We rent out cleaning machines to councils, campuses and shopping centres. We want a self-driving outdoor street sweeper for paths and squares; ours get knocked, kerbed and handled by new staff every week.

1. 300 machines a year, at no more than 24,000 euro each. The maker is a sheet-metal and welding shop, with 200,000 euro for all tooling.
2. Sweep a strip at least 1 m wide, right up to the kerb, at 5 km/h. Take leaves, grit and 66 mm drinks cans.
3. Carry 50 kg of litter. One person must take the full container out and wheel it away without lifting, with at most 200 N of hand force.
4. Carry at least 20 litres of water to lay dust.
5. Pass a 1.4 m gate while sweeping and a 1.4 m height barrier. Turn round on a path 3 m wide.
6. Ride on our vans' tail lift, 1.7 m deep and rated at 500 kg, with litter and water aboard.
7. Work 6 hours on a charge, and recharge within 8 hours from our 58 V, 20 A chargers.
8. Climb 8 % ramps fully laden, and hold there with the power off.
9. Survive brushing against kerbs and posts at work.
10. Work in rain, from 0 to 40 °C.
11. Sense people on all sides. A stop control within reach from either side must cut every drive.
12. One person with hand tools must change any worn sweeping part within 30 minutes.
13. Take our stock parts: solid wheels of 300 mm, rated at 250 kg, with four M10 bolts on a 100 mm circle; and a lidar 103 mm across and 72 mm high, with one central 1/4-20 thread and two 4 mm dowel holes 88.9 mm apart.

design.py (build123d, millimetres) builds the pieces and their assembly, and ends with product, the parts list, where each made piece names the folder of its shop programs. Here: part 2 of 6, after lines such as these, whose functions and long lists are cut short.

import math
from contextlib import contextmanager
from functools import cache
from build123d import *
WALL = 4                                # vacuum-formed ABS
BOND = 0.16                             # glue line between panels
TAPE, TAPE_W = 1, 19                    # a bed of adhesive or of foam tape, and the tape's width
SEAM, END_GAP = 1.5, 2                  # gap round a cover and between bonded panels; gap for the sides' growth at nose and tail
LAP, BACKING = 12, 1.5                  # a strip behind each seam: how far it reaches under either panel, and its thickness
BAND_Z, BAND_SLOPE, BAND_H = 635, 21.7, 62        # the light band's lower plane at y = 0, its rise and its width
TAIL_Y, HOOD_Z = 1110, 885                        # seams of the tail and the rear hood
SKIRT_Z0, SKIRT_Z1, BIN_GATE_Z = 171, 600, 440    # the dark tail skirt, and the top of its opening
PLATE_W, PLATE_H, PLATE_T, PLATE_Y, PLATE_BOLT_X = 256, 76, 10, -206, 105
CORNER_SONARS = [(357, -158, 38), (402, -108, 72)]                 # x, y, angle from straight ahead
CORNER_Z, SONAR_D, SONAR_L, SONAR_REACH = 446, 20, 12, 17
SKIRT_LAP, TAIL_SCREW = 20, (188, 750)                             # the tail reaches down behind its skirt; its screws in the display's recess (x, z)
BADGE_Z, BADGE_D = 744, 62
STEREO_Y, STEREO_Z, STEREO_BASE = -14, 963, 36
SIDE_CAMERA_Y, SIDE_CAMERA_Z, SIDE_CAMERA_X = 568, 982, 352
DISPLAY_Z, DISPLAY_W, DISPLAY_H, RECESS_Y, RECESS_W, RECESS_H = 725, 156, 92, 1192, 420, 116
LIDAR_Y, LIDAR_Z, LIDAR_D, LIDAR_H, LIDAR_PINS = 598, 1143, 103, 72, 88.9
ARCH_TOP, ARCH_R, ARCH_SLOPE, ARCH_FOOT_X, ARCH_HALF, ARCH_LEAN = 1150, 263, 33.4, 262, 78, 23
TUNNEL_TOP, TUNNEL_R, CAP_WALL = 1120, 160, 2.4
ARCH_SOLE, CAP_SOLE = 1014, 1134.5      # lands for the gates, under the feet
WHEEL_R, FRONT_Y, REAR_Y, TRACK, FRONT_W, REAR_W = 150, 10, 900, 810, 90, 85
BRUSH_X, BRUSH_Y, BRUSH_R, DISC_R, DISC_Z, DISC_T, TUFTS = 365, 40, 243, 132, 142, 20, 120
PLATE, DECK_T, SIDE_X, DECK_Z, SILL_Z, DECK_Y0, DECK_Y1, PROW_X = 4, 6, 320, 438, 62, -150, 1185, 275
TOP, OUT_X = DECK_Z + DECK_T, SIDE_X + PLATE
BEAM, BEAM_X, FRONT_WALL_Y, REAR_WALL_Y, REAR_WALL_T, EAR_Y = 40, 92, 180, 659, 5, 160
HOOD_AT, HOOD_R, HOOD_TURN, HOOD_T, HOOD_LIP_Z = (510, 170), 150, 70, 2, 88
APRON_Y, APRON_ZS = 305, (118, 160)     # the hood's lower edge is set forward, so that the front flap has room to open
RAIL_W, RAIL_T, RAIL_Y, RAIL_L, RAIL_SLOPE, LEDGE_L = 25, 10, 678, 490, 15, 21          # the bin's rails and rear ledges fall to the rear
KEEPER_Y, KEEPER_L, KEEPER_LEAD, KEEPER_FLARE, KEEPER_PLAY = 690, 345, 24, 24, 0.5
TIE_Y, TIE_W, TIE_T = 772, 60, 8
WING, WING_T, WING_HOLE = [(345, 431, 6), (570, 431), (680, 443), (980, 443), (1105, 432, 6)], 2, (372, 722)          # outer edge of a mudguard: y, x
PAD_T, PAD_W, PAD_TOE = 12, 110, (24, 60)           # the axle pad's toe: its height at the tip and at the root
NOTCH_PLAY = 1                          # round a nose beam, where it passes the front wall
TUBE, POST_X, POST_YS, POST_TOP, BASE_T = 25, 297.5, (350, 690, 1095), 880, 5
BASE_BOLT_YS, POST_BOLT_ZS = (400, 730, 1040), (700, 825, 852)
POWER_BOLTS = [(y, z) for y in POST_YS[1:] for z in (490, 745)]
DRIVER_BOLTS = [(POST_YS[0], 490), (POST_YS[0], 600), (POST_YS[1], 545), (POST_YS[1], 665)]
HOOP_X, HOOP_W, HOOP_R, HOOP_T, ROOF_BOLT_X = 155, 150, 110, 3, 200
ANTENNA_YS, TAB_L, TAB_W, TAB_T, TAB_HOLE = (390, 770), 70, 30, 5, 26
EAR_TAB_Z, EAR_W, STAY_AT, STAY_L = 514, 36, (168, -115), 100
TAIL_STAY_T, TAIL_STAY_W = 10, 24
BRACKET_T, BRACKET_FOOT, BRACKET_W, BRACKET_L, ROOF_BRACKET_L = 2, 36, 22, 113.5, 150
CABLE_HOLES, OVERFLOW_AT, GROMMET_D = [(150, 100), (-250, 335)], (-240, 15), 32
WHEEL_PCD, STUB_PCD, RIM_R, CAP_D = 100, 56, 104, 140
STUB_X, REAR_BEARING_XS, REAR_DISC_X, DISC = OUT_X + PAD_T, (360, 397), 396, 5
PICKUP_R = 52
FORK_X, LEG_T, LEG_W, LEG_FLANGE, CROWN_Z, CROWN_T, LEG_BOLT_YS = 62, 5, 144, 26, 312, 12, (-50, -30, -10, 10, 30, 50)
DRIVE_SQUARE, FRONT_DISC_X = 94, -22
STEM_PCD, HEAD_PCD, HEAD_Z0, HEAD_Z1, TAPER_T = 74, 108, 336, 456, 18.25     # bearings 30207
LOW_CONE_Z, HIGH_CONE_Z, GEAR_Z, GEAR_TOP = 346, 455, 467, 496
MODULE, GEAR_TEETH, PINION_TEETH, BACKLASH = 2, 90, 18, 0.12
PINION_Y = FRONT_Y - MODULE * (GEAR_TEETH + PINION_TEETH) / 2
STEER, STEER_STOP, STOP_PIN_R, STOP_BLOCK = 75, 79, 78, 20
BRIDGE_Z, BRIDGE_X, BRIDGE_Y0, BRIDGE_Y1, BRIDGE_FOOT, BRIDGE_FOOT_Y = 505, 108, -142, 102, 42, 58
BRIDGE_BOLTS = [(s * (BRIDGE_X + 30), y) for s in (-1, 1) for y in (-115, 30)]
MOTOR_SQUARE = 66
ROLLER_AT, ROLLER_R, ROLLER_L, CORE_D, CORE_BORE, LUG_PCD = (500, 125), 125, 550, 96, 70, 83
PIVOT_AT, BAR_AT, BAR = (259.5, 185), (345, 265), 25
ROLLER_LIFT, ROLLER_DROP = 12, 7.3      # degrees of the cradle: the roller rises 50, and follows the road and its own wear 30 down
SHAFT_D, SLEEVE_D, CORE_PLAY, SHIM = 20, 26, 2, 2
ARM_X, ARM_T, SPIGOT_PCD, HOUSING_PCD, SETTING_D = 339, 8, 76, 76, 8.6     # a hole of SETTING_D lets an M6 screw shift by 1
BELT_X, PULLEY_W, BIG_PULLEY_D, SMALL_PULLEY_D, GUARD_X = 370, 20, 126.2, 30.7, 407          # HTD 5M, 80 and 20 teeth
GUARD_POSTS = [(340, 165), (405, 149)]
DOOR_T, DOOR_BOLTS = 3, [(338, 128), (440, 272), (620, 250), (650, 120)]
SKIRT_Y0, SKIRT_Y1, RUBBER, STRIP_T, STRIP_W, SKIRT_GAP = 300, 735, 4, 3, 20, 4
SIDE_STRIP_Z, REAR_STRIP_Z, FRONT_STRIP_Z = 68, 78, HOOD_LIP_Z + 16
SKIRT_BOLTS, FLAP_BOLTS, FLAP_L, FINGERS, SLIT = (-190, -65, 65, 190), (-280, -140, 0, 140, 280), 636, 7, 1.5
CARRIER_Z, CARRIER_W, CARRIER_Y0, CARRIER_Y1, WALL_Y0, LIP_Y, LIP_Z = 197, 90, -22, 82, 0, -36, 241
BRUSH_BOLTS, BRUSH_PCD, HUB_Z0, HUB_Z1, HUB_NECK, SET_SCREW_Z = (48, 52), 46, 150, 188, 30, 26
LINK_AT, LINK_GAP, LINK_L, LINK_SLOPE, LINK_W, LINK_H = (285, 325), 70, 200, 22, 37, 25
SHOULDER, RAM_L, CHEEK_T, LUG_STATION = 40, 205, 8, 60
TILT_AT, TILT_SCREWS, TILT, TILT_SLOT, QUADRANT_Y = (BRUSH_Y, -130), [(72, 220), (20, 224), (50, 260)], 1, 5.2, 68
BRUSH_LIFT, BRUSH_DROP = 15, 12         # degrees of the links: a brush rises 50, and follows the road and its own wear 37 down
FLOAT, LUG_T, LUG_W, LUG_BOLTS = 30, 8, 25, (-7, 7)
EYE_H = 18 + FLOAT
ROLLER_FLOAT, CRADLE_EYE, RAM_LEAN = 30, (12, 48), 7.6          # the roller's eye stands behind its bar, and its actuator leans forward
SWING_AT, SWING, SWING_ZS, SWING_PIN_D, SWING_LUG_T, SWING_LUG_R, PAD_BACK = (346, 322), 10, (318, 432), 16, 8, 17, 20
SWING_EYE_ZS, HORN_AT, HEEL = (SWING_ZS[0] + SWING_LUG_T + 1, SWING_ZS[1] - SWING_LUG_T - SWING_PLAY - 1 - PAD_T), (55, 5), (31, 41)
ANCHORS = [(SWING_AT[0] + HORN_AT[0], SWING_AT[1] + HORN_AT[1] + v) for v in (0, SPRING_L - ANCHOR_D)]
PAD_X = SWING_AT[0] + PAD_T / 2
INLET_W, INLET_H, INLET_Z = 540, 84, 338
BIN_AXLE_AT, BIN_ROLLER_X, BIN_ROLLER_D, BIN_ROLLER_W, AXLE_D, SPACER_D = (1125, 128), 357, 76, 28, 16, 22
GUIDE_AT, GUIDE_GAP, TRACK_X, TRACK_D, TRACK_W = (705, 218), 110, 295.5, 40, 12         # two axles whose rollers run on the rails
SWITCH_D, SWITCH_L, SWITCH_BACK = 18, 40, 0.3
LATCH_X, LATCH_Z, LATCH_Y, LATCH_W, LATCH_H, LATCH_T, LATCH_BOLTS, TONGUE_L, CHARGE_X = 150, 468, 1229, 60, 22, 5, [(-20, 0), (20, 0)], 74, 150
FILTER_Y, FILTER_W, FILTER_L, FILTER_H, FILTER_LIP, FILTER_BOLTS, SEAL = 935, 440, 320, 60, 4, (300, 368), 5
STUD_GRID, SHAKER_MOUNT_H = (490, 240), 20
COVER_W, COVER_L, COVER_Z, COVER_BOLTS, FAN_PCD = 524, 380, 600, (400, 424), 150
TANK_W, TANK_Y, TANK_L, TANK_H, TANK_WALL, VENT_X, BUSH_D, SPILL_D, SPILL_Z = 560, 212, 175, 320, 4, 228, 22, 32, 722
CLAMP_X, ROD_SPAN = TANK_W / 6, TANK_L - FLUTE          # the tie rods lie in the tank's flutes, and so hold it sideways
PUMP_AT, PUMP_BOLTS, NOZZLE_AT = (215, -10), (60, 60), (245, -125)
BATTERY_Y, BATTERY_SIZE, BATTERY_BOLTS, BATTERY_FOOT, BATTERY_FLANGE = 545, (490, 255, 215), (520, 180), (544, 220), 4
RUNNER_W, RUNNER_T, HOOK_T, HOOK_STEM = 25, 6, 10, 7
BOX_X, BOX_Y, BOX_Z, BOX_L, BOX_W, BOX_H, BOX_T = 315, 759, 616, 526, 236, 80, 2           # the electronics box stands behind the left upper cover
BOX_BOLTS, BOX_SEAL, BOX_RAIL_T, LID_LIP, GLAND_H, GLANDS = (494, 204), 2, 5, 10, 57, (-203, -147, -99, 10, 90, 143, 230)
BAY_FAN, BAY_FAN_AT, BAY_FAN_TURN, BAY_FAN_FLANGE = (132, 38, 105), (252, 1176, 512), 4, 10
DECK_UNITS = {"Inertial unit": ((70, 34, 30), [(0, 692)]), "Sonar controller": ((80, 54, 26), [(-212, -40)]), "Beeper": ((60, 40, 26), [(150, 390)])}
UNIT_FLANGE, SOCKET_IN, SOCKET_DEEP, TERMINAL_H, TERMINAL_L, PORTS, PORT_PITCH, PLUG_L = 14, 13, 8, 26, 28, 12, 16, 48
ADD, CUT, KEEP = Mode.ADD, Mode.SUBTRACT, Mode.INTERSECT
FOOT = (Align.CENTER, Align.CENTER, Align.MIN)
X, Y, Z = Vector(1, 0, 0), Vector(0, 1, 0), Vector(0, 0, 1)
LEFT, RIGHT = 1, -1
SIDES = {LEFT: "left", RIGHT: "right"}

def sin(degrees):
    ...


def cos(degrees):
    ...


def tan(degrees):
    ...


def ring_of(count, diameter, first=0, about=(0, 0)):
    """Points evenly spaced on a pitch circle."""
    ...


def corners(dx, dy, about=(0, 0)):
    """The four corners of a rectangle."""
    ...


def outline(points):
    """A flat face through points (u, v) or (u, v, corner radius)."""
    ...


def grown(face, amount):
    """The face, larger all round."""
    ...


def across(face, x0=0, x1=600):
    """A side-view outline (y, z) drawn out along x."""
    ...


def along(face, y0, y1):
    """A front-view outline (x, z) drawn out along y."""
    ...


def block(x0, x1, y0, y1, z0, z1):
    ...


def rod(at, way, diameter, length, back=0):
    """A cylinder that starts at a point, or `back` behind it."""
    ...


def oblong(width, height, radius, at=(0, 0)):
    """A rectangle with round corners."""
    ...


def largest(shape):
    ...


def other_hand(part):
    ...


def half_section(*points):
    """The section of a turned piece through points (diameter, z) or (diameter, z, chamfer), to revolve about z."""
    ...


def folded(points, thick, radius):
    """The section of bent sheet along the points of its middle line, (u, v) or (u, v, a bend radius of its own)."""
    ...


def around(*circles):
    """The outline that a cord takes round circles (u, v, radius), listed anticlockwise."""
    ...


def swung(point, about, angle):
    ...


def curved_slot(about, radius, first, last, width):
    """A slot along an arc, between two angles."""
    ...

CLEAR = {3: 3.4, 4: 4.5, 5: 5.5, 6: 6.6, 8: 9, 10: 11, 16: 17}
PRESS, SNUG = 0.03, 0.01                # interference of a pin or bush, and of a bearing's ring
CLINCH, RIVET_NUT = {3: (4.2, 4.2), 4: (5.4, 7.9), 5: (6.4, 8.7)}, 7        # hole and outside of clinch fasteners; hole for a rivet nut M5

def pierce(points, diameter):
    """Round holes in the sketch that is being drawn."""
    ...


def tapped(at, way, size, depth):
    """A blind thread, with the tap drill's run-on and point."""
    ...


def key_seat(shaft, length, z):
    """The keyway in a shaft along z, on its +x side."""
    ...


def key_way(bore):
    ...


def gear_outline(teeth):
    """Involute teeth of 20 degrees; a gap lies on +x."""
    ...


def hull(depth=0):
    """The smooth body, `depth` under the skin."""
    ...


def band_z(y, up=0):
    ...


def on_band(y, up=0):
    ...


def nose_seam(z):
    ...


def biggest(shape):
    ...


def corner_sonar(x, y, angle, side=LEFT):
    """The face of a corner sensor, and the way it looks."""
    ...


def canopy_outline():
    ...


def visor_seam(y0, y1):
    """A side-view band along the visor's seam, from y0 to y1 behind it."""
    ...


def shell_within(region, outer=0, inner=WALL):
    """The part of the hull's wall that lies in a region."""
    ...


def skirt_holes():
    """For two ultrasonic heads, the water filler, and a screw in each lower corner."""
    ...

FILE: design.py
def behind_seam(seam):
    """The side-view outline of the strip behind a seam."""
    def flank_edge(up):
        return [on_band(-300, up), ((HOOD_Z + up - band_z(0, up)) / tan(BAND_SLOPE), HOOD_Z + up), (TAIL_Y - LAP - 4, HOOD_Z + up)]

    if seam == "Canopy":
        return biggest(grown(canopy_outline(), LAP + SEAM) - grown(canopy_outline(), -LAP)) & oblong(1340, 900, 1, (400, 700))
    if seam == "Visor":
        return biggest(visor_seam(-LAP - SEAM, LAP) & grown(canopy_outline(), -LAP - 1))
    if seam == "Flank":          # along the lower edge of the light band and of the rear hood
        return biggest(outline(flank_edge(-LAP) + flank_edge(LAP + SEAM)[::-1]) - grown(canopy_outline(), LAP + SEAM + 1))
    if seam == "Tail":
        return outline([(TAIL_Y - LAP, SKIRT_Z1 + 50), (TAIL_Y + END_GAP + LAP, SKIRT_Z1 + 50), (TAIL_Y + END_GAP + LAP, 1200), (TAIL_Y - LAP, 1200)])
    return outline([(nose_seam(z)[0] + y, z) for y, z in ((-LAP - END_GAP, 345), (LAP, 345), (LAP, 610), (-LAP - END_GAP, 610))])


@cache
def make_backing(seam, side):
    """A strip behind one side of a seam. The panels are located and bonded on it, and their gap takes up the trimming"""
    if side == RIGHT:
        return other_hand(make_backing(seam, LEFT))
    with BuildPart() as strip:
        add(shell_within(across(behind_seam(seam), BOND, 600), WALL + BOND / 2, WALL + BOND / 2 + BACKING))
    return strip.part


@cache
def arch_body(depth=0):
    """The lidar arch before the roof is taken from it."""
    apex = ARCH_TOP + ARCH_R * (1 / cos(ARCH_SLOPE) - 1)
    knee = (ARCH_FOOT_X, apex - ARCH_FOOT_X * tan(ARCH_SLOPE))
    front = outline([(-knee[0] - 70, knee[1] - 120), (knee[0] + 70, knee[1] - 120), (*knee, 60), (0, apex, ARCH_R), (-knee[0], knee[1], 60)])
    half = [ARCH_HALF + (ARCH_TOP - z) * tan(ARCH_LEAN) - depth / cos(ARCH_LEAN) for z in (880, 1200)]
    with BuildPart() as body:
        add(along(grown(front, -depth) if depth else front, 300, 900))
        add(across(outline([(LIDAR_Y - half[0], 880), (LIDAR_Y + half[0], 880), (LIDAR_Y + half[1], 1200), (LIDAR_Y - half[1], 1200)]), -400, 400), mode=KEEP)
        fillet([e for e in body.edges() if e.center().Z > 930 and abs(e.center().Y - LIDAR_Y) > 30], 12 - depth)
    return body.part.solid()


def arch_cuts():
    """The two leg panels, and the hole that the lidar stands in."""
    panels = [Solid.extrude(oblong(112, 104, 22, (s * 178, LIDAR_Y)).moved(Pos(0, 0, 1000)), Z * 200) for s in SIDES]
    sunk = arch_body().moved(Pos(0, 0, -1.8))
    return [max((panel - sunk).solids(), key=lambda s: s.center().Z) for panel in panels] + [rod((0, LIDAR_Y, 1130), Z, LIDAR_D + 2, 40)]


def tunnel():
    return rod((0, 300, TUNNEL_TOP - TUNNEL_R), Y, 2 * TUNNEL_R, 600)


@cache
def make_lidar_arch():
    with BuildPart() as arch:
        add(arch_body())
        add([arch_body(WALL), tunnel(), *arch_cuts()], mode=CUT)
        add(hull(-BOND), mode=CUT)
        split(bisect_by=Plane.XY.offset(ARCH_SOLE))
    return largest(arch.part)


def cap_body(depth=0):
    with BuildPart() as body:
        with BuildSketch(Plane.XY.offset(ARCH_TOP - 22)):
            with Locations((0, LIDAR_Y)):
                RectangleRounded(187 - 2 * depth, 129 - 2 * depth, 26 - depth)
                Circle(LIDAR_D / 2 + depth, mode=CUT)
        extrude(amount=34, taper=2)
        add(rod((0, 300, ARCH_TOP + 8 - ARCH_R - 20), Y, 2 * (ARCH_R + 20 - depth), 600), mode=KEEP)
    return body.part


def arch_crown():
    return rod((0, 300, ARCH_TOP - ARCH_R), Y, 2 * (ARCH_R + BOND), 600) + block(-200, 200, 300, 900, 1000, CAP_SOLE)


@cache
def make_lidar_cap():
    """The collar round the lidar, bonded on the arch."""
    with BuildPart() as cap:
        add(cap_body())
        add([cap_body(CAP_WALL), arch_crown()], mode=CUT)
    return cap.part


@cache
def make_stereo_pod():
    """The blister that holds the stereo camera; it flares into the visor."""
    with BuildPart() as pod:
        for y, width, height, radius, z in ((STEREO_Y, 100, 54, 18, STEREO_Z - 2), (STEREO_Y + 36, 124, 64, 25, STEREO_Z - 3), (STEREO_Y + 100, 220, 88, 40, STEREO_Z - 4)):
            with BuildSketch(Plane.XZ.offset(-y)):
                with Locations((0, z)):
                    RectangleRounded(width, height, radius)
        loft()
        fillet(pod.faces().sort_by(Axis.Y)[0].edges(), 6)
        add(hull(-BOND), mode=CUT)
        add(along(oblong(68, 24, 4, (0, STEREO_Z + 2)), STEREO_Y + 4, 200), mode=CUT)
        add([rod((s * STEREO_BASE / 2, STEREO_Y, STEREO_Z + 2), Y, 16.4, 10, back=1) for s in SIDES], mode=CUT)
    return pod.part


@cache
def make_camera_pod_left():
    """The teardrop that holds a side camera; it flares into the roof's shoulder."""
    with BuildPart() as pod:
        for x, length, height, back in ((SIDE_CAMERA_X, 46, 38, 0), (SIDE_CAMERA_X - 28, 66, 42, -2), (SIDE_CAMERA_X - 70, 124, 48, -6)):
            with BuildSketch(Plane.YZ.offset(x)):
                with Locations((SIDE_CAMERA_Y + back, SIDE_CAMERA_Z)):
                    Ellipse(length / 2, height / 2)
        loft()
        fillet(pod.faces().sort_by(Axis.X)[-1].edges(), 4)
        add(hull(-BOND), mode=CUT)
        add(rod((SIDE_CAMERA_X, SIDE_CAMERA_Y, SIDE_CAMERA_Z + 2), -X, 18.2, 80, back=1), mode=CUT)
    return pod.part


def make_camera_pod_right():
    return other_hand(make_camera_pod_left())


@cache
def make_corner_pod_left():
    """A pad on the nose's corner with two barrels for ultrasonic heads."""
    middle = Vector(sum(c[0] for c in CORNER_SONARS) / 2, sum(c[1] for c in CORNER_SONARS) / 2, CORNER_Z)
    with BuildPart() as pod:
        with BuildSketch(Plane(middle, x_dir=(cos(48), sin(48), 0), z_dir=(sin(48), -cos(48), 0))):
            RectangleRounded(128, 46, 18)
        extrude(amount=40, both=True)
        add(hull(-5), mode=KEEP)
        for sonar in CORNER_SONARS:
            face, way = corner_sonar(*sonar)
            add(Solid.make_cone(15, 19.5, 30, Plane(face, z_dir=-way)))
        add(hull(-BOND), mode=CUT)
        for sonar in CORNER_SONARS:
            face, way = corner_sonar(*sonar)
            add([rod(face, -way, SONAR_D + 0.2, SONAR_L, back=1), rod(face, -way, 8, 40)], mode=CUT)
    return pod.part


def make_corner_pod_right():
    return other_hand(make_corner_pod_left())


@cache
def make_foam_tape(length):
    with BuildPart() as tape:
        Box(length, TAPE_W, TAPE, align=FOOT)
    return tape.part


@cache
def make_number_plate():
    with BuildPart() as plate:
        with BuildSketch():
            RectangleRounded(PLATE_W, PLATE_H, 10)
            pierce([(s * PLATE_BOLT_X, 0) for s in SIDES], CLEAR[5])
        extrude(amount=PLATE_T)
    return plate.part


# ================================================================ chassis
def link_pivots(front=False):
    """(y, z) of the lower and the upper link's pivots, on the chassis or on the carrier."""
    return [(LINK_AT[0] - front * LINK_L * cos(LINK_SLOPE), LINK_AT[1] + up - front * LINK_L * sin(LINK_SLOPE)) for up in (0, LINK_GAP)]


def brush_eye():
    y, z = link_pivots()[1]
    return swung((y - LUG_STATION, z + LINK_H / 2 + EYE_H), (y, z), LINK_SLOPE)


def roller_eye():
    return BAR_AT[0] + CRADLE_EYE[0], BAR_AT[1] + BAR / 2 + CRADLE_EYE[1]


def above(eye, lean=0):
    """An actuator's upper pivot."""
    return eye[0] - RAM_L * sin(lean), eye[1] + RAM_L * cos(lean)


def stroke(eye, pivot_at, angle, lean=0):
    """How far an actuator draws in to swing its eye by that angle."""
    return round(RAM_L - math.dist(above(eye, lean), swung(eye, pivot_at, angle)), 1)


ROLLER_TOP = above(roller_eye(), RAM_LEAN)
BRUSH_STROKES = [stroke(brush_eye(), link_pivots()[1], angle) for angle in (BRUSH_DROP, -BRUSH_LIFT)]
ROLLER_STROKES = [stroke(roller_eye(), PIVOT_AT, angle, RAM_LEAN) for angle in (-ROLLER_DROP, ROLLER_LIFT)]


def on_slope(axle, radius, y):
    """A point of the rail or ledge under an axle of the bin."""
    return y, axle[1] - radius / cos(RAIL_SLOPE) - (y - axle[0]) * tan(RAIL_SLOPE)


GUIDE_AXLES = [on_slope(GUIDE_AT, 0, GUIDE_AT[0] + k * GUIDE_GAP) for k in (0, 1)]
FALL = Vector(0, cos(RAIL_SLOPE), -sin(RAIL_SLOPE))
BIN_RUN = round((BIN_AXLE_AT[1] - BIN_ROLLER_D / 2) / sin(RAIL_SLOPE), 1)           # down the rails, until its four rollers stand on the road


def battery_screws():
    """On the right; the left flange goes under two hooks."""
    return corners(*BATTERY_BOLTS, (0, BATTERY_Y))[:2]


def skirt_bolts():
    return [((SKIRT_Y0 + SKIRT_Y1) / 2 + v, SIDE_STRIP_Z) for v in SKIRT_BOLTS]


def tank_rods():
    return corners(2 * CLAMP_X, ROD_SPAN, (0, TANK_Y))


def unit_bolts(size, at=(0, 0)):
    """The screws of a flanged unit: two, or four if it is wide."""
    return [(at[0] + s * (size[0] + UNIT_FLANGE) / 2, at[1] + v) for s in (-1, 1) for v in ((12 - size[1] / 2, size[1] / 2 - 12) if size[1] > 100 else (0,))]


@cache
def make_side_plate():
    """The notch at its rear is the ledge that the bin's rear axle rests on."""
    nose, back = (on_slope(BIN_AXLE_AT, SPACER_D / 2, BIN_AXLE_AT[0] + v) for v in (LEDGE_L, -SPACER_D / 2))
    with BuildPart() as plate:
        with BuildSketch():
            add(outline([(280, SILL_Z, 20), (1085, SILL_Z, 15), (nose[0], 95, 10), (*nose, 8), (*back, 6), (back[0], 180, 20), (DECK_Y1, 180, 15), (DECK_Y1, TOP), (EAR_Y + EAR_W, TOP, 20),
                         (EAR_Y + EAR_W, EAR_TAB_Z + 26, 15), (EAR_Y, EAR_TAB_Z + 26, 8), (EAR_Y, 430, 15), (178, 405, 15), (178, 255, 60), (195, 150, 60)]))
            add(around((ROLLER_AT[0], -100, ROLLER_R + 10), (*ROLLER_AT, ROLLER_R + 10)), mode=CUT)
            add(around(*[(*swung(BAR_AT, PIVOT_AT, angle), 21) for angle in (-ROLLER_DROP - 1, ROLLER_LIFT + 2)]), mode=CUT)
            add(oblong(90, 150, 30, (1040, 320)), mode=CUT)
            pierce([PIVOT_AT], 30.2)
            pierce(ring_of(4, SPIGOT_PCD, 45, PIVOT_AT), CLEAR[6])
            pierce(DOOR_BOLTS, CLINCH[5][0])
            pierce([GUIDE_AT], SWITCH_D)          # M18 x 1, for the bin's switch
            add([around((y, z, 6), (y, z - 20, 6)) for y, z in skirt_bolts()[::3]], mode=CUT)          # room for the door's clinch nuts
        extrude(amount=PLATE)
    return plate.part


@cache
def make_link_pad():
    """Swings on the upright pin, and carries the links' rear pivots and the actuator. Its front edge meets the side plate at the end of the swing."""
    (ear_y, ear_z), foot, rear = above(brush_eye()), LINK_AT[1] - 22, SWING_AT[1] - PAD_BACK
    front = SWING_AT[1] - (SWING_AT[0] - OUT_X - PAD_T / 2 * cos(SWING)) / sin(SWING)
    with BuildPart() as pad:
        with BuildSketch():
            add(outline([(front, foot, 12), (rear, foot, 6), (rear, TOP, 60), (ear_y + 24, ear_z + 18, 16), (ear_y - 18, ear_z + 18, 16), (ear_y - 18, ear_z - 18, 16), (front, ear_z - 70, 40)]))
            pierce(link_pivots(), 12)
            pierce([(ear_y, ear_z)], 8)
        extrude(amount=PAD_T)
    return pad.part


@cache
def make_swing_eye():
    """Welded on the link pad's rear edge; its origin is on the pin. The spring pulls on its horn, and its heel rests on the side plate."""
    wall, (u, v) = OUT_X - SWING_AT[0], HORN_AT
    with BuildPart() as eye:
        with BuildSketch():
            add(outline([(-PAD_T / 2, -PAD_BACK), (PAD_T / 2, -PAD_BACK), (u + 10, v - 9, 7), (u + 10, v + 9, 7), (14, 18, 20), (-6, HEEL[1], 10), (wall, HEEL[1]), (wall, HEEL[0]),
                         (-17, 20, 10), (-17, -10, 10)]))
            pierce([(0, 0)], 18 - PRESS)
            pierce([HORN_AT], 6)
        extrude(amount=PAD_T)
    return eye.part


@cache
def make_swing_lug():
    """Two are welded on the side plate, and then reamed in line; its origin is on the pin."""
    wall, r = OUT_X - SWING_AT[0], SWING_LUG_R
    with BuildPart() as lug:
        with BuildSketch():
            add(outline([(wall, -r), (r, -r, r - 1), (r, r - 4, r - 1), (wall, 2.5 * r)]))
            pierce([(0, 0)], SWING_PIN_D)
        extrude(amount=SWING_LUG_T)
    return lug.part


@cache
def make_spring_tab():
    """Welded on the side plate; its origin is the spring's anchor."""
    wall = OUT_X - ANCHORS[1][0]
    with BuildPart() as tab:
        with BuildSketch():
            add(outline([(wall, -9), (10, -9, 7), (10, 9, 7), (wall, 60)]))
            pierce([(0, 0)], 6)
        extrude(amount=SWING_LUG_T)
    return tab.part


@cache
def make_mudguard():
    """Closes the bay of the electrics from the wheel well and the roller's drive."""
    with BuildPart() as guard:
        with BuildSketch():
            add(outline([(OUT_X, WING[0][0]), *[(x, y, *r) for y, x, *r in WING], (OUT_X, WING[-1][0])]))
            pierce([WING_HOLE], 25.3)
        extrude(amount=WING_T)
    return guard.part

@cache
def make_deck():
    with BuildPart() as deck:
        with BuildSketch():
            add(outline([(-PROW_X, DECK_Y0, 15), (PROW_X, DECK_Y0, 15), (PROW_X, 110, 20), (SIDE_X, 160), (SIDE_X, DECK_Y1), (-SIDE_X, DECK_Y1), (-SIDE_X, 160), (-PROW_X, 110, 20)]))
            add([oblong(LATCH_W, 80, 1, (s * LATCH_X, LATCH_Y - 40)) for s in SIDES])
            add([filter_window(), oblong(40, 108, 6, (0, BAR_AT[0] + 13))], mode=CUT)
            add([oblong(w, BATTERY_BOLTS[1] - RUNNER_W - 10, 25, (x, BATTERY_Y)) for x, w in ((-175, 90), (0, 100), (175, 90))], mode=CUT)
            pierce([(0, FRONT_Y)], 85.3)
            pierce(ring_of(6, HEAD_PCD, 30, (0, FRONT_Y)), CLEAR[8])
            pierce([*CABLE_HOLES, OVERFLOW_AT], GROMMET_D)
            pierce([*BRIDGE_BOLTS, *tank_rods(), *corners(*STUD_GRID, (0, FILTER_Y)), *corners(*COVER_BOLTS, (0, FILTER_Y)),
                    *corners(*FILTER_BOLTS, (0, FILTER_Y)), *[(s * POST_X, y) for s in SIDES for y in BASE_BOLT_YS]], 6)
            pierce([*corners(*PUMP_BOLTS, PUMP_AT), *units_bolts(DECK_UNITS)], 4)
            pierce([(s * NOZZLE_AT[0], NOZZLE_AT[1]) for s in SIDES], CLEAR[10])
            pierce(battery_screws(), CLEAR[8])
        extrude(amount=DECK_T)
    return deck.part


@cache
def make_front_wall():
    with BuildPart() as wall:
        with BuildSketch():
            add(outline([(-SIDE_X, 270), (SIDE_X, 270), (SIDE_X, DECK_Z), (-SIDE_X, DECK_Z)]))
            with Locations([(s * BEAM_X, DECK_Z) for s in SIDES]):
                Rectangle(BEAM + NOTCH_PLAY, 2 * BEAM + NOTCH_PLAY, mode=CUT)
        extrude(amount=PLATE)
    return wall.part


@cache
def make_rear_wall():
    with BuildPart() as wall:
        with BuildSketch():
            add(outline([(-SIDE_X, SILL_Z), (SIDE_X, SILL_Z), (SIDE_X, DECK_Z), (-SIDE_X, DECK_Z)]))
            add(oblong(INLET_W, INLET_H, 15, (0, INLET_Z)), mode=CUT)
            pierce([(x, REAR_STRIP_Z) for x in FLAP_BOLTS], 5)
        extrude(amount=REAR_WALL_T)
    return wall.part


@cache
def make_roller_hood():
    """The curved wall that leads the litter over the roller and into the bin. Under its apron the flap opens by 75 before it meets the bristles; a can bends them: 92 is free over the core."""
    r, rise = HOOD_R + HOOD_T / 2, 90 - HOOD_TURN
    knee = (HOOD_AT[0] - r, HOOD_AT[1] + r * tan(HOOD_TURN / 2))
    end_y = REAR_WALL_Y - HOOD_T / 2 * sin(rise)
    middle = [(APRON_Y, HOOD_LIP_Z), (APRON_Y, APRON_ZS[0]), (knee[0], APRON_ZS[1]), (*knee, HOOD_R), (end_y, knee[1] + (end_y - knee[0]) * tan(rise))]
    with BuildPart() as hood:
        extrude(Plane.YZ * folded(middle, HOOD_T, HOOD_T), amount=SIDE_X, both=True)
        add([rod((x, APRON_Y, FRONT_STRIP_Z), Y, CLINCH[5][0], 5, back=5) for x in FLAP_BOLTS], mode=CUT)
    return hood.part


def box_tube(width, height, wall, length, holes=()):
    """Square tube along z; holes: (z, way, diameter), through both walls."""
    with BuildPart() as tube:
        with BuildSketch():
            RectangleRounded(width, height, 2 * wall)
            RectangleRounded(width - 2 * wall, height - 2 * wall, wall, mode=CUT)
        extrude(amount=length)
        if holes:
            add([rod((0, 0, z), way, d, 50, back=50) for z, way, d in holes], mode=CUT)
    return tube.part


@cache
def make_nose_beam():
    return box_tube(BEAM, BEAM, 2, REAR_WALL_Y - DECK_Y0, [(z, X, CLEAR[8]) for z in (60, 100)])


def flat_bar(width, thick, length, holes=()):
    """Flat bar along z; holes: (z, diameter), through its thickness."""
    with BuildPart() as bar:
        Box(width, thick, length, align=FOOT)
        if holes:
            add([rod((0, 0, z), Y, d, 20, back=20) for z, d in holes], mode=CUT)
    return bar.part


@cache
def make_axle_beam():
    """Ties the side plates' feet against the rear wheels' load; it is flat, so that the bin passes over it."""
    return flat_bar(TIE_W, TIE_T, 2 * SIDE_X)


@cache
def make_bin_rail():
    return flat_bar(RAIL_W, RAIL_T, RAIL_L)


@cache
def make_keeper_rail():
    """Over the track rollers: it holds the front pair down, and so the bin level, until the bin stands on the road. Its flared end leads them in again."""
    lead_in = (-KEEPER_LEAD * sin(KEEPER_FLARE), KEEPER_L + KEEPER_LEAD * cos(KEEPER_FLARE))
    with BuildPart() as keeper:
        extrude(Plane.YZ * folded([(0, 0), (0, KEEPER_L), lead_in], PLATE, PLATE), amount=RAIL_W / 2, both=True)
    return keeper.part


@cache
def make_battery_runner():
    """The battery slides on two of them, over the frame's base rail and out to the right."""
    return flat_bar(RUNNER_W, RUNNER_T, BATTERY_FOOT[0], [((BATTERY_FOOT[0] - BATTERY_BOLTS[0]) / 2, 6)])


@cache
def make_battery_hook():
    """The battery's left flange is pushed under it; its origin is on the deck, at the flange's edge."""
    under = RUNNER_T + BATTERY_FLANGE + 0.2
    with BuildPart() as hook:
        with BuildSketch():
            add(outline([(0, 0), (HOOK_STEM, 0), (HOOK_STEM, under + 12, 6), (-16, under + 12, 3), (-16, under + 3), (-9, under), (0, under)]))
        extrude(amount=HOOK_T)
    return hook.part


@cache
def make_fan_plate():
    """Stands on the deck behind the skirt's intake; its origin is on the fan's axis."""
    frame, _, bolts = BAY_FAN
    half, foot = frame / 2 + 2, TOP - BAY_FAN_AT[2]
    with BuildPart() as plate:
        with BuildSketch():
            add(outline([(-half, foot), (half, foot), (half, half, 8), (-half, half, 8)]))
            pierce([(0, 0)], frame - 16)
            pierce(corners(bolts, bolts), 4)
        extrude(amount=PLATE)
    return plate.part


def skirt_seat():
    """Where the left corner screw leaves the skirt's inside, and the way it points back."""
    point, normal, _ = skirt_holes()[3]
    out = Vector(normal.X, normal.Y, 0).normalized()
    return point - out * (WALL + 0.1), out


@cache
def make_skirt_stay():
    """Welded on the side plate; a lower corner of the tail skirt is screwed to its end, which is its origin."""
    seat, out = skirt_seat()
    wall, side = OUT_X - seat.X, Z.cross(out) * (TAIL_STAY_W / 2 - 2)
    near, far = (tuple(p)[:2] for p in (side, -side))
    with BuildPart() as stay:
        with BuildSketch():
            add(outline([(wall, -30), (far[0] - 26 * out.X, far[1] - 26 * out.Y, 20), (*far, 6), (*near, 6), (near[0] - 26 * out.X, near[1] - 26 * out.Y, 20), (wall, 20)]))
        extrude(amount=TAIL_STAY_T)
        add(tapped((0, 0, TAIL_STAY_T / 2), -out, 5, 14), mode=CUT)
    return stay.part


@cache
def make_steering_stop():
    """It ends just under the gear, so that the pin is struck at its root."""
    return flat_bar(STOP_BLOCK, STOP_BLOCK, GEAR_TOP - 19 - TOP)


@cache
def make_axle_pad():
    """Stiffens the side plate and carries a stub axle; its origin is on the axle. Its toe backs the axle beam's end, so that the wheel's moment doesn't bend the thin plate."""
    tip, sill = TIE_Y - TIE_W / 2 - REAR_Y, SILL_Z - WHEEL_R
    with BuildPart() as pad:
        with BuildSketch():
            add(outline([(tip, sill, 3), (PAD_W / 2, sill, 10), (PAD_W / 2, 80, 60), (25, 280, 10), (-25, 280, 10), (-PAD_W / 2, 80, 60),
                         (-PAD_W / 2, sill + PAD_TOE[1], 40), (tip, sill + PAD_TOE[0], 10)]))
            pierce([(0, 0)], 30.3)
            pierce(ring_of(4, STUB_PCD, 45), 8)
            pierce([(0, PICKUP_R + 20)], 5)
        extrude(amount=PAD_T)
    return pad.part


def actuator_lug(hole):
    height = ROLLER_TOP[1] - TOP
    with BuildPart() as lug:
        with BuildSketch():
            add(outline([(-24, -height), (44, -height), (18, 18, 14), (-18, 18, 14)]))
            pierce([(0, 0)], hole)
        extrude(amount=PLATE)
    return lug.part


@cache
def make_actuator_lug():
    return actuator_lug(8.3)


@cache
def make_outer_lug():
    """Carries the pivot's other end."""
    return actuator_lug(10.2)


@cache
def make_latch_lug():
    """Stands on the deck in a notch of the tail skirt, and carries a latch; its origin is on the latch's axis."""
    with BuildPart() as lug:
        with BuildSketch():
            add(outline([(-LATCH_W / 2, TOP - LATCH_Z), (LATCH_W / 2, TOP - LATCH_Z), (LATCH_W / 2, LATCH_H, 12), (-LATCH_W / 2, LATCH_H, 12)]))
            pierce([(0, 0)], 22.3)
            pierce(LATCH_BOLTS, 5)
        extrude(amount=LATCH_T)
    return lug.part


def shell_tab(length):
    """Welded on where a shell bracket needs a hold; its origin is the tapped hole."""
    with BuildPart() as tab:
        with BuildSketch():
            with Locations((length / 2 - TAB_HOLE, 0)):
                Rectangle(length, TAB_W)
            pierce([(0, 0)], 5)
        extrude(amount=TAB_T)
    return tab.part


@cache
def make_shell_tab():
    return shell_tab(TAB_L)


@cache
def make_nose_stay():
    return shell_tab(STAY_L)


# ================================================================ upper frame
FRAME_Y0, FRAME_L, POST_Z = POST_YS[0] - TUBE / 2, POST_YS[-1] - POST_YS[0] + TUBE, TOP + BASE_T
HOOP_BOLT_YS, ROOF_RAIL_Z = (LIDAR_Y - 50, LIDAR_Y + 50), POST_TOP + 1.5 * TUBE


@cache
def make_base_rail():
    return flat_bar(35, BASE_T, FRAME_L + 20, [(y - FRAME_Y0 + 10, CLEAR[6]) for y in BASE_BOLT_YS])


@cache
def make_post():
    return box_tube(TUBE, TUBE, 2, POST_TOP - POST_Z, [(z - POST_Z, Y, RIVET_NUT) for z in POST_BOLT_ZS] + [(z - POST_Z, X, RIVET_NUT) for z in sorted({z for _, z in POWER_BOLTS + DRIVER_BOLTS})])


@cache
def make_cross_tube():
    half = POST_X + TUBE / 2
    return box_tube(TUBE, TUBE, 2, 2 * half, [(half + s * ROOF_BOLT_X, X, RIVET_NUT) for s in SIDES])


@cache
def make_tail_stay():
    """Hangs from the rear cross tube; the tail is screwed to its end, which is its origin."""
    y, z, half = POST_YS[-1] - RECESS_Y + WALL, POST_TOP - TAIL_SCREW[1], TAIL_STAY_W / 2
    with BuildPart() as stay:
        with BuildSketch():
            add(outline([(0, -half, 3), (0, half, 3), (-36, half, 20), (y + half, z), (y - half, z), (-58, -half, 30)]))
        extrude(amount=TAIL_STAY_T)
        add(tapped((0, 0, TAIL_STAY_T / 2), -X, 5, 14), mode=CUT)
    return stay.part


@cache
def make_box_rail():
    return flat_bar(30, BOX_RAIL_T, FRAME_L, [(BOX_Y + s * BOX_BOLTS[0] / 2 - FRAME_Y0, CLEAR[5]) for s in SIDES])


@cache
def make_roof_rail():
    return box_tube(TUBE, TUBE, 2, FRAME_L, [(y - FRAME_Y0, X, RIVET_NUT) for y in HOOP_BOLT_YS])


@cache
def make_antenna_plate():
    with BuildPart() as plate:
        with BuildSketch():
            RectangleRounded(2 * HOOP_X - 16, 90, 6)
            pierce([(0, 0)], CLEAR[10])
        extrude(amount=3)
    return plate.part


@cache
def make_lidar_hoop():
    """The steel band inside the arch, which is also the tunnel's ceiling."""
    x, z = HOOP_X + HOOP_T / 2, TUNNEL_TOP + HOOP_T / 2
    with BuildPart() as hoop:
        extrude(Plane.XZ * folded([(-x, ROOF_RAIL_Z - 12), (-x, z), (x, z), (x, ROOF_RAIL_Z - 12)], HOOP_T, HOOP_R), amount=HOOP_W / 2, both=True)
        add([rod((0, y - LIDAR_Y, ROOF_RAIL_Z), X, CLEAR[5], 200, back=200) for y in HOOP_BOLT_YS], mode=CUT)
        add([rod((0, y, z), Z, d, 5, back=5) for y, d in ((0, 6.8), *[(s * LIDAR_PINS / 2, 4.3) for s in SIDES])], mode=CUT)
    return hoop.part


@cache
def make_lidar_seat():
    """Its two dowels clock the lidar on the hoop."""
    return flat_bar(30, LIDAR_Z - TUNNEL_TOP - HOOP_T, 110, [(55, 6.8), *[(55 + s * LIDAR_PINS / 2, 4 - PRESS) for s in SIDES]])


def bracket(length):
    """Its foot is bonded in a panel, its slotted leg screwed to the frame."""
    t = BRACKET_T / 2
    with BuildPart() as angle:
        extrude(Plane.XZ * folded([(BRACKET_FOOT, -t), (t, -t), (t, -length)], BRACKET_T, BRACKET_T), amount=BRACKET_W / 2, both=True)
        add(across(around((0, 5 - length, 2.75), (0, 43 - length, 2.75)), -5, 5), mode=CUT)
    return angle.part


@cache
def make_shell_bracket():
    return bracket(BRACKET_L)


@cache
def make_roof_bracket():
    return bracket(ROOF_BRACKET_L)


# ================================================================ rear wheels
@cache
def make_stub_axle():
    """Bearing seats for two 6205"""
    seat, end = REAR_BEARING_XS[0] - STUB_X, REAR_BEARING_XS[1] + 14.5 - STUB_X
    with BuildPart() as stub:
        revolve(half_section((0, -8), (30, -8, 1), (30, 0), (76, 0, 0.5), (76, 10, 0.5), (32, 10), (32, seat, 0.5), (25, seat), (25, end, 1), (0, end)), Axis.Z)
        with Locations(ring_of(4, STUB_PCD, 45)):
            Hole(CLEAR[8] / 2)
        add(tapped((0, 0, end), -Z, 10, 20), mode=CUT)
    return stub.part


@cache
def make_rear_hub():
    """Its origin is the face that the wheel lies on: four M10 on a circle of 100"""
    (inner, outer), seat = (x - REAR_DISC_X for x in REAR_BEARING_XS), 52 - SNUG
    with BuildPart() as hub:
        revolve(half_section((seat, inner - 2, 0.8), (66, inner - 2, 0.5), (66, -12), (124, -12, 0.5), (124, 0, 0.5), (66, 0), (66, outer + 17, 1), (seat, outer + 17, 0.8),
                             (seat, outer), (45, outer), (45, inner + 15), (seat, inner + 15)), Axis.Z)
        with Locations(ring_of(4, WHEEL_PCD, 45)):
            Hole(5)
        with Locations(ring_of(8, 2 * PICKUP_R, 22.5)):          # the speed pickup counts these
            Hole(5.5)
    return hub.part


@cache
def make_bearing_spacer():
    length = REAR_BEARING_XS[1] - REAR_BEARING_XS[0] - 15
    with BuildPart() as spacer:
        revolve(half_section((25.3, 0), (32, 0, 0.3), (32, length, 0.3), (25.3, length)), Axis.Z)
    return spacer.part


@cache
def make_hub_cap():
    """A shallow dish that is pushed into an O-ring in the wheel's centre; its origin is on the wheel's face."""
    with BuildPart() as cap:
        revolve(half_section((0, -3.5), (CAP_D - 24, -3.5), (CAP_D - 16, 1), (CAP_D + 4, 1), (CAP_D + 4.1, 0), (CAP_D, 0), (CAP_D, -3), (CAP_D - 0.4, -12), (CAP_D - 4.4, -12),
                             (CAP_D - 5, -1.5), (CAP_D - 14, -1.5), (CAP_D - 22, -6), (0, -6)), Axis.Z)
    return cap.part


@cache
def make_hub_ring():
    with BuildPart() as ring:
        revolve(half_section((CAP_D - 12, 0), (CAP_D - 2, 0), (CAP_D - 2.3, 2.5, 0.8), (CAP_D - 11.7, 2.5, 0.8)), Axis.Z)
    return ring.part


@cache
def make_hub_star():
    """Three spokes with hollow flanks and a sunk middle."""
    with BuildPart() as star:
        for radius, size, z0, height, mode in ((57, 116, 0, 3, ADD), (44, 129, 1.6, 2, CUT)):
            with BuildSketch(Plane.XY.offset(z0)):
                Circle(radius)
                pierce(ring_of(3, 152, 30), size)
            extrude(amount=height, mode=mode)
    return star.part


@cache
def make_badge():
    with BuildPart() as badge:
        revolve(half_section((0, 0), (BADGE_D, 0), (BADGE_D - 0.4, 3, 1), (BADGE_D - 7, 3), (BADGE_D - 9, 2.2), (BADGE_D / 2, 3.2), (0, 3.6)), Axis.Z)
    return badge.part


# ================================================================ fork and steering
@cache
def make_fork_crown():
    with BuildPart() as crown:
        with BuildSketch():
            Rectangle(2 * FORK_X, LEG_W - 4 * LEG_T)
            pierce([(0, 0)], 30.3)
            pierce(ring_of(6, STEM_PCD, 30), CLEAR[8])
        extrude(amount=CROWN_T)
        add([tapped((FORK_X, y, CROWN_T / 2), -X, 6, 14) for y in LEG_BOLT_YS], mode=CUT)
    return crown.part


def fork_leg(flange_end, web):
    """A channel whose flanges point outward; its origin is on the wheel's axis."""
    x, top = (LEG_W - LEG_T) / 2, CROWN_Z + CROWN_T - WHEEL_R
    with BuildPart() as leg:
        extrude(Plane.XZ.offset(-flange_end) * folded([(-x, LEG_FLANGE), (-x, LEG_T / 2), (x, LEG_T / 2), (x, LEG_FLANGE)], LEG_T, LEG_T), amount=top - flange_end, dir=Y)
        extrude(web, amount=LEG_T, dir=Z)
    return leg.part


@cache
def make_axle_leg():
    half = LEG_W / 2 - 3 * LEG_T
    with BuildPart() as leg:
        add(fork_leg(-12, outline([(-half, -12), (0, -38, 70), (half, -12), (half, 0), (-half, 0)])))
        Hole(16.3 / 2)
    return leg.part


@cache
def make_motor_leg():
    """Carries the traction unit, and comes off with it."""
    half = LEG_W / 2 - 2 * LEG_T
    with BuildPart() as leg:
        add(fork_leg(62, outline([(-half, -half, 14), (half, -half, 14), (half, 70), (-half, 70)])))
        Hole(70.3 / 2)
        with Locations(corners(DRIVE_SQUARE, DRIVE_SQUARE)):
            Hole(CLEAR[8] / 2)
        with Locations([(y, CROWN_Z + CROWN_T / 2 - WHEEL_R) for y in LEG_BOLT_YS]):
            Hole(CLEAR[6] / 2)
    return leg.part


@cache
def make_front_hub():
    """Lies on the wheel's disc and holds a 6205"""
    with BuildPart() as hub:
        revolve(half_section((60.1, 0, 0.5), (124, 0, 0.5), (124, 8, 0.5), (66, 8), (66, 29, 1), (52 - SNUG, 29, 0.8), (52 - SNUG, 14), (45, 14), (45, 4), (60.1, 4)), Axis.Z)
        with Locations(ring_of(4, WHEEL_PCD, 45)):
            Hole(CLEAR[10] / 2)
    return hub.part


@cache
def make_front_axle():
    """Its origin is the collar's face on the leg; the thread is M16."""
    with BuildPart() as axle:
        revolve(half_section((0, -21), (25, -21, 1), (25, -6), (32, -6, 0.4), (32, 0, 0.4), (16, 0), (16, 26, 1.5), (0, 26)), Axis.Z)
    return axle.part


STEM_Z = CROWN_Z + CROWN_T


@cache
def make_steering_stem():
    """Seats for two 30207, a thread M35 x 1.5 for the locknut KM7, the gear's seat and the encoder's spigot"""
    cone, gear, clip = LOW_CONE_Z - STEM_Z, GEAR_Z - STEM_Z, GEAR_TOP - STEM_Z
    with BuildPart() as stem:
        revolve(half_section((0, -6), (30, -6, 1), (30, 0), (96, 0, 0.5), (96, 10, 0.5), (45, 10), (45, cone, 1), (35, cone), (35, gear, 1), (30, gear),
                             (30, clip), (28.6, clip), (28.6, clip + 1.6), (30, clip + 1.6), (30, clip + 5, 1), (10, clip + 5), (10, clip + 52, 0.8), (0, clip + 52)), Axis.Z)
        with Locations(ring_of(6, STEM_PCD, 30)):
            Hole(4)
        add(key_seat(30, 22, (gear + clip) / 2), mode=CUT)
    return stem.part


@cache
def make_steering_head():
    """Holds the bearings' cups and the seal"""
    low, high, flange, top = (z - HEAD_Z0 for z in (LOW_CONE_Z + TAPER_T, HIGH_CONE_Z - TAPER_T, TOP, HEAD_Z1))
    seat = 72 - PRESS
    with BuildPart() as head:
        revolve(half_section((seat, 0, 1), (85, 0, 1), (85, flange), (128, flange, 0.5), (128, top, 0.5), (seat, top, 1), (seat, high), (65, high), (65, low), (seat, low)), Axis.Z)
        with Locations(ring_of(6, HEAD_PCD, 30)):
            Hole(4)
    return head.part


def gear_blank():
    top, outside = GEAR_TOP - GEAR_Z, MODULE * (GEAR_TEETH + 2)
    return half_section((30.03, 0, 0.5), (50, 0, 0.5), (50, top - 16), (outside, top - 16), (outside, top), (30.03, top, 0.5))


@cache
def make_steering_gear():
    with BuildPart() as gear:
        revolve(gear_blank(), Axis.Z)
        extrude(gear_outline(GEAR_TEETH), amount=40, dir=Z, mode=KEEP)
        with Locations(ring_of(6, 106)):
            Hole(12.5)
        with Locations((0, STOP_PIN_R)):
            Hole((10 - PRESS) / 2)
        add(key_way(30), mode=CUT)
    return gear.part


def pinion_blank():
    outside = MODULE * (PINION_TEETH + 2)
    return half_section((15.03, 0, 0.4), (outside, 0), (outside, 22), (15.03, 22, 0.4))


@cache
def make_steering_pinion():
    with BuildPart() as pinion:
        revolve(pinion_blank(), Axis.Z)
        extrude(gear_outline(PINION_TEETH), amount=40, dir=Z, mode=KEEP)
        add(key_way(15), mode=CUT)
    return pinion.part


def limit_switches():
    return [(s * STOP_PIN_R * sin(STEER), FRONT_Y + STOP_PIN_R * cos(STEER)) for s in SIDES]


@cache
def make_steering_bridge():
    """Carries the steering motor, the encoder and the limit switches; it encloses the gears, and is shifted to set the backlash"""
    x, low, high = BRIDGE_X + PLATE / 2, TOP + PLATE / 2, BRIDGE_Z + PLATE / 2
    with BuildPart() as bridge:
        extrude(Plane.XZ.offset(-BRIDGE_Y0) * folded([(-x - BRIDGE_FOOT, low), (-x, low), (-x, high), (x, high), (x, low), (x + BRIDGE_FOOT, low)], PLATE, PLATE),
                amount=BRIDGE_Y1 - BRIDGE_Y0, dir=Y)
        add(block(-200, 200, BRIDGE_FOOT_Y, BRIDGE_Y1, TOP, TOP + 10), mode=CUT)
        front, rear = BRIDGE_Y0 - 1.5 * PLATE, BRIDGE_Y1 + 1.5 * PLATE
        add(across(folded([(front, TOP + 4), (front, high), (rear, high), (rear, TOP + 4)], PLATE, PLATE), 8 - BRIDGE_X, BRIDGE_X - 8))
        for points, diameter in ((BRIDGE_BOLTS, SETTING_D), (corners(MOTOR_SQUARE, MOTOR_SQUARE, (0, PINION_Y)), CLEAR[6]), ([(0, PINION_Y)], 44.3), ([(0, FRONT_Y)], 14),
                                 ([(0, FRONT_Y + v) for v in (-33, 33)], 4), (limit_switches(), 8)):
            add([rod((*p, 0), Z, diameter, 600) for p in points], mode=CUT)
    return bridge.part


# ================================================================ roller
@cache
def make_roller_door():
    foot = SIDE_STRIP_Z - STRIP_W / 2
    with BuildPart() as door:
        with BuildSketch():
            add(outline([(SKIRT_Y0, foot, 4), (SKIRT_Y1, foot, 4), (SKIRT_Y1, 100, 6), (695, 100, 10), (695, 190, 30), (620, 290, 40), (425, 290, 30), (SKIRT_Y0, 100, 20)]))
            add(around(*[(*swung(ROLLER_AT, PIVOT_AT, angle), 17) for angle in (-ROLLER_DROP + 0.4, ROLLER_LIFT + 1)]), mode=CUT)
            pierce(DOOR_BOLTS, CLEAR[5])
            pierce(skirt_bolts(), CLINCH[5][0])
        extrude(amount=DOOR_T)
    return door.part


def skirt(length, bolts, height, fingers=1):
    """A rubber flap; its origin is on the line of its screws, `height` over the road."""
    with BuildPart() as flap:
        with BuildSketch():
            add(outline([(-length / 2, SKIRT_GAP - height, 3), (length / 2, SKIRT_GAP - height, 3), (length / 2, STRIP_W / 2, 3), (-length / 2, STRIP_W / 2, 3)]))
            pierce([(v, 0) for v in bolts], CLEAR[5])
            for k in range(1, fingers):
                add(around(*[(length * (k / fingers - 0.5), z, SLIT / 2) for z in (-height, -20)]), mode=CUT)
        extrude(amount=RUBBER)
    return flap.part


def clamp_strip(length, bolts, width=STRIP_W, thick=STRIP_T, size=5):
    with BuildPart() as strip:
        with BuildSketch():
            RectangleRounded(length, width, 3)
            pierce([(v, 0) for v in bolts], CLEAR[size])
        extrude(amount=thick)
    return strip.part


@cache
def make_side_skirt():
    return skirt(SKIRT_Y1 - SKIRT_Y0, SKIRT_BOLTS, SIDE_STRIP_Z)


@cache
def make_cross_flap():
    return skirt(FLAP_L, FLAP_BOLTS, REAR_STRIP_Z)


@cache
def make_front_flap():
    """It shuts in what the roller throws; its long fingers give way inward to litter."""
    return skirt(FLAP_L, FLAP_BOLTS, FRONT_STRIP_Z, FINGERS)


@cache
def make_skirt_strip():
    return clamp_strip(SKIRT_Y1 - SKIRT_Y0, SKIRT_BOLTS)


@cache
def make_flap_strip():
    return clamp_strip(FLAP_L, FLAP_BOLTS)


SPIGOT_T, ARM_BORE = ARM_X - 1 - SHIM - OUT_X, 40 - PRESS
SPIGOT_D = 35.8                         # the arm's plastic bush of 36 still turns on it in a frost


@cache
def make_pivot_spigot():
    """The arms swing on it, and the motor's shaft passes through it. Shims on its shoulder take up the welded frame's width."""
    with BuildPart() as spigot:
        revolve(half_section((20, -3), (30, -3, 0.5), (30, 0), (98, 0, 0.5), (98, SPIGOT_T, 0.5), (SPIGOT_D, SPIGOT_T), (SPIGOT_D, SPIGOT_T + 14, 1), (20, SPIGOT_T + 14)), Axis.Z)
        with Locations([(*p, SPIGOT_T) for p in ring_of(4, SPIGOT_PCD, 45)]):
            CounterSinkHole(CLEAR[6] / 2, 6.9, counter_sink_angle=90)
    return spigot.part


@cache
def make_roller_arm():
    with BuildPart() as arm:
        with BuildSketch():
            add(around((*PIVOT_AT, 38), (*ROLLER_AT, 70), (*BAR_AT, 20)))
            pierce([PIVOT_AT], ARM_BORE)
            pierce([ROLLER_AT], 40)
            pierce([BAR_AT], CLEAR[10])
            pierce([*ring_of(3, HOUSING_PCD, 0, ROLLER_AT), *GUARD_POSTS], 6)
        extrude(amount=ARM_T)
    return arm.part


@cache
def make_cradle_bar():
    with BuildPart() as bar:
        Box(BAR, BAR, 2 * ARM_X)
        add([tapped((0, 0, s * ARM_X), -Z * s, 10, 22) for s in SIDES] + [rod((v, 0, 0), Y, CLEAR[5], 20, back=20) for v in LUG_BOLTS], mode=CUT)
    return bar.part


@cache
def make_bearing_housing():
    """Clamps a 6204 against the arm; it is shifted on its screws to tension the belt and to square the roller."""
    with BuildPart() as housing:
        revolve(half_section((47, 0, 0.6), (94, 0, 0.5), (94, 8, 0.5), (58, 8), (58, 17, 1), (40, 17), (40, 14), (47, 14)), Axis.Z)
        with Locations(ring_of(3, HOUSING_PCD)):
            Hole(SETTING_D / 2)
    return housing.part


HUB_X, SEAT_X, HUB_PIN_Z = ROLLER_L / 2 + 8, ARM_X + ARM_T, -23
CORE_SHIFT = CORE_PLAY / 2              # the roller lies against the driven side, and may grow toward the other


@cache
def make_roller_hub():
    """A plug for the roller's core, with an anti-wrap flange and two drive pins; its origin is the flange's outer face. The driven one is pinned to the shaft."""
    bore = SHAFT_D + 0.05
    with BuildPart() as hub:
        revolve(half_section((bore, -38, 0.5), (CORE_BORE - 0.2, -38, 2), (CORE_BORE - 0.2, -8), (120, -8, 0.5), (120, 0, 0.5), (bore, 0, 0.5)), Axis.Z)
        with Locations(ring_of(2, LUG_PCD, 90)):
            Hole((8 - PRESS) / 2)
        add(rod((0, 0, HUB_PIN_Z), X, 8 - PRESS, 40, back=40), mode=CUT)
    return hub.part


DRIVE_END, IDLE_END = BELT_X + PULLEY_W - 0.5, SEAT_X + 14


@cache
def make_drive_shaft():
    """Ground bar through the roller and both bearings; z points to the pulley."""
    with BuildPart() as shaft:
        add(rod((0, 0, 0), Z, SHAFT_D, DRIVE_END, back=IDLE_END))
        add([key_seat(SHAFT_D, 22, DRIVE_END - 14), tapped((0, 0, DRIVE_END), -Z, 8, 18), tapped((0, 0, -IDLE_END), Z, 8, 18),
             rod((0, 0, HUB_X + CORE_SHIFT + HUB_PIN_Z), X, 8, 20, back=20)], mode=CUT)
    return shaft.part


@cache
def make_hub_sleeve():
    length = SEAT_X - HUB_X - CORE_SHIFT
    with BuildPart() as sleeve:
        revolve(half_section((SHAFT_D + 0.2, 0), (SLEEVE_D, 0, 0.4), (SLEEVE_D, length, 0.4), (SHAFT_D + 0.2, length)), Axis.Z)
    return sleeve.part


@cache
def make_belt_guard():
    """A pan with flanges all round, whose back is the arm."""
    small, big = 34, 68
    lie = math.degrees(math.atan2(ROLLER_AT[1] - PIVOT_AT[1], ROLLER_AT[0] - PIVOT_AT[0]))
    wrap = 90 + math.degrees(math.asin((big - small) / math.dist(PIVOT_AT, ROLLER_AT)))
    points = []
    for (y, z), radius, first, span, count in ((ROLLER_AT, big, lie - wrap, 2 * wrap, 6), (PIVOT_AT, small, lie + wrap, 360 - 2 * wrap, 3)):
        reach = radius / cos(span / count / 2)
        points += [(y + reach * cos(first + (k + 0.5) * span / count), z + reach * sin(first + (k + 0.5) * span / count)) for k in range(count)]
    plan = outline(points)
    with BuildPart() as guard:
        with BuildSketch():
            add(plan)
            pierce(GUARD_POSTS, CLEAR[6])
        extrude(amount=2)
        for edge in plan.edges():
            out = (edge % 0).cross(Z)
            out *= math.copysign(1, out.dot(edge @ 0.5 - plan.center()))
            extrude(Plane(edge @ 0.5, x_dir=out, z_dir=out.cross(Z)) * folded([(-0.5, 1), (3, 1), (3, GUARD_X - SEAT_X - 7)], 2, 2), amount=edge.length / 2 - 1.5, both=True)
    return guard.part


# ================================================================ side brushes
def brush_bolts(side=LEFT):
    return corners(*BRUSH_BOLTS, (side * BRUSH_X, BRUSH_Y))

def brush_carrier(quadrant):
    """The box under the gearmotor; its inner wall is screwed to the cheek."""
    x0, x1, z, bend, top = BRUSH_X - CARRIER_W / 2, BRUSH_X + CARRIER_W / 2, CARRIER_Z + PLATE / 2, 2 * PLATE, LIP_Z + 34
    with BuildPart() as carrier:
        extrude(Plane.XZ.offset(-CARRIER_Y0) * folded([(x0 + PLATE / 2, top), (x0 + PLATE / 2, z), (x1 - PLATE / 2, z), (x1 - PLATE / 2, LIP_Z - 18 if quadrant else LIP_Z + 4)], PLATE, PLATE),
                amount=CARRIER_Y1 - CARRIER_Y0, dir=Y)
        add(across(folded([(LIP_Y + PLATE / 2, LIP_Z), (LIP_Y + PLATE / 2, z), (0, z)], PLATE, PLATE), x0 + bend + 4, x1 - bend - 4))
        add(block(x0, x1 - bend - 4, LIP_Y, LIP_Y + PLATE, CARRIER_Z + bend + 4, LIP_Z))
        add(block(x1 - bend - 4, x1, CARRIER_Y0, WALL_Y0, CARRIER_Z, top), mode=CUT)          # clears the nose when the brush is tipped and lifted
        if quadrant:
            foot = CARRIER_Z + 2 * bend
            add(across(outline([(WALL_Y0, foot), (CARRIER_Y1, foot), (CARRIER_Y1, top + 15, 10), (WALL_Y0, top + 15, 66)]), x1 - PLATE, x1))
            for radius in (28, 50):
                add(across(curved_slot((QUADRANT_Y, foot), radius, 95, 157, 8), x1 - PLATE, x1), mode=CUT)
        add([rod((x0, *p), X, CLINCH[5][0], PLATE) for p in TILT_SCREWS], mode=CUT)
        add([rod((*p, CARRIER_Z), Z, d, PLATE) for p, d in [((BRUSH_X, BRUSH_Y), 22), *[(p, CLEAR[5]) for p in brush_bolts()]]], mode=CUT)
    return carrier.part


@cache
def make_brush_carrier_left():
    """Its outer wall is a quadrant with two curved slots."""
    return brush_carrier(True)


@cache
def make_brush_carrier_right():
    return other_hand(brush_carrier(False))


@cache
def make_brush_cheek():
    """Hangs on the links. Its slots set the brush's forward tilt, and end at 1 degree, where the bristles still reach the kerb"""
    low, high = link_pivots(front=True)
    with BuildPart() as cheek:
        with BuildSketch():
            add(outline([(CARRIER_Y0, 208, 10), (86, 208, 10), (low[0] + 20, low[1] - 20, 12), (high[0] + 20, high[1] + 20, 14), (high[0] - 28, high[1] + 20, 20),
                         (CARRIER_Y0, 268, 20)]))
            pierce([low, high], 12.2)
            for y, z in TILT_SCREWS:
                first = math.degrees(math.atan2(z - TILT_AT[1], y - TILT_AT[0]))
                add(curved_slot(TILT_AT, math.dist(TILT_AT, (y, z)), first, first + TILT, TILT_SLOT), mode=CUT)
        extrude(amount=CHEEK_T)
    return cheek.part


@cache
def make_pivot_boss():
    """Welded into the cheek; a link's front pivot is screwed into it"""
    top = PAD_X - SIDE_X
    with BuildPart() as boss:
        revolve(half_section((0, 1 - CHEEK_T), (12, 1 - CHEEK_T, 0.5), (12, 0), (28, 0), (28, top, 1), (0, top)), Axis.Z)
        add(tapped((0, 0, top), -Z, 12, 21), mode=CUT)
    return boss.part


def slotted_lug(edge, eye, travel, lean=0):
    """What is lifted hangs by the top of the slot."""
    with BuildPart() as lug:
        with BuildSketch():
            add(outline([(-LUG_W / 2, 0), (LUG_W / 2, 0), *edge]))
            add(around(*[(eye[0] + down * sin(lean), eye[1] - down * cos(lean), 4.15) for down in (travel, 0.15)]), mode=CUT)
        extrude(amount=LUG_T)
        add([tapped((v, 0, LUG_T / 2), Y, 5, 11) for v in LUG_BOLTS], mode=CUT)
    return lug.part


@cache
def make_float_lug():
    """Stands on an upper link"""
    return slotted_lug([(s * LUG_W / 2, EYE_H + 12, 10) for s in SIDES], (0, EYE_H), FLOAT)


@cache
def make_cradle_lug():
    """Stands on the cradle's bar. The actuator's lever is 115 with the roller down and 62 with it lifted, where the cradle's 30 N m ask 480 N"""
    (u, v), half = CRADLE_EYE, LUG_W / 2
    return slotted_lug([(u + 16, 10, 6), (u + half, v + 12, 10), (u - half, v + 12, 10), (-half, 20, 20)], CRADLE_EYE, ROLLER_FLOAT, RAM_LEAN)


@cache
def make_brush_link():
    """Along z from its rear pivot; the two small holes take the float lug"""
    with BuildPart() as link:
        with Locations((0, 0, -13)):
            Box(LINK_W, LINK_H, LINK_L + 26, align=FOOT)
        add([rod((0, 0, z), X, 18 - PRESS, 30, back=30) for z in (0, LINK_L)] + [rod((0, 0, LUG_STATION + v), Y, CLEAR[5], 20, back=20) for v in LUG_BOLTS], mode=CUT)
    return link.part


@cache
def make_brush_hub():
    top = HUB_Z1 - HUB_Z0
    with BuildPart() as hub:
        revolve(half_section((15.03, 0, 0.4), (60, 0, 0.5), (60, 8, 0.5), (HUB_NECK, 8), (HUB_NECK, top, 1), (15.03, top, 0.4)), Axis.Z)
        with Locations(ring_of(3, BRUSH_PCD, 60)):
            Hole(3)
        add([key_way(15), rod((0, 0, SET_SCREW_Z), -Y, 4, HUB_NECK)], mode=CUT)
    return hub.part
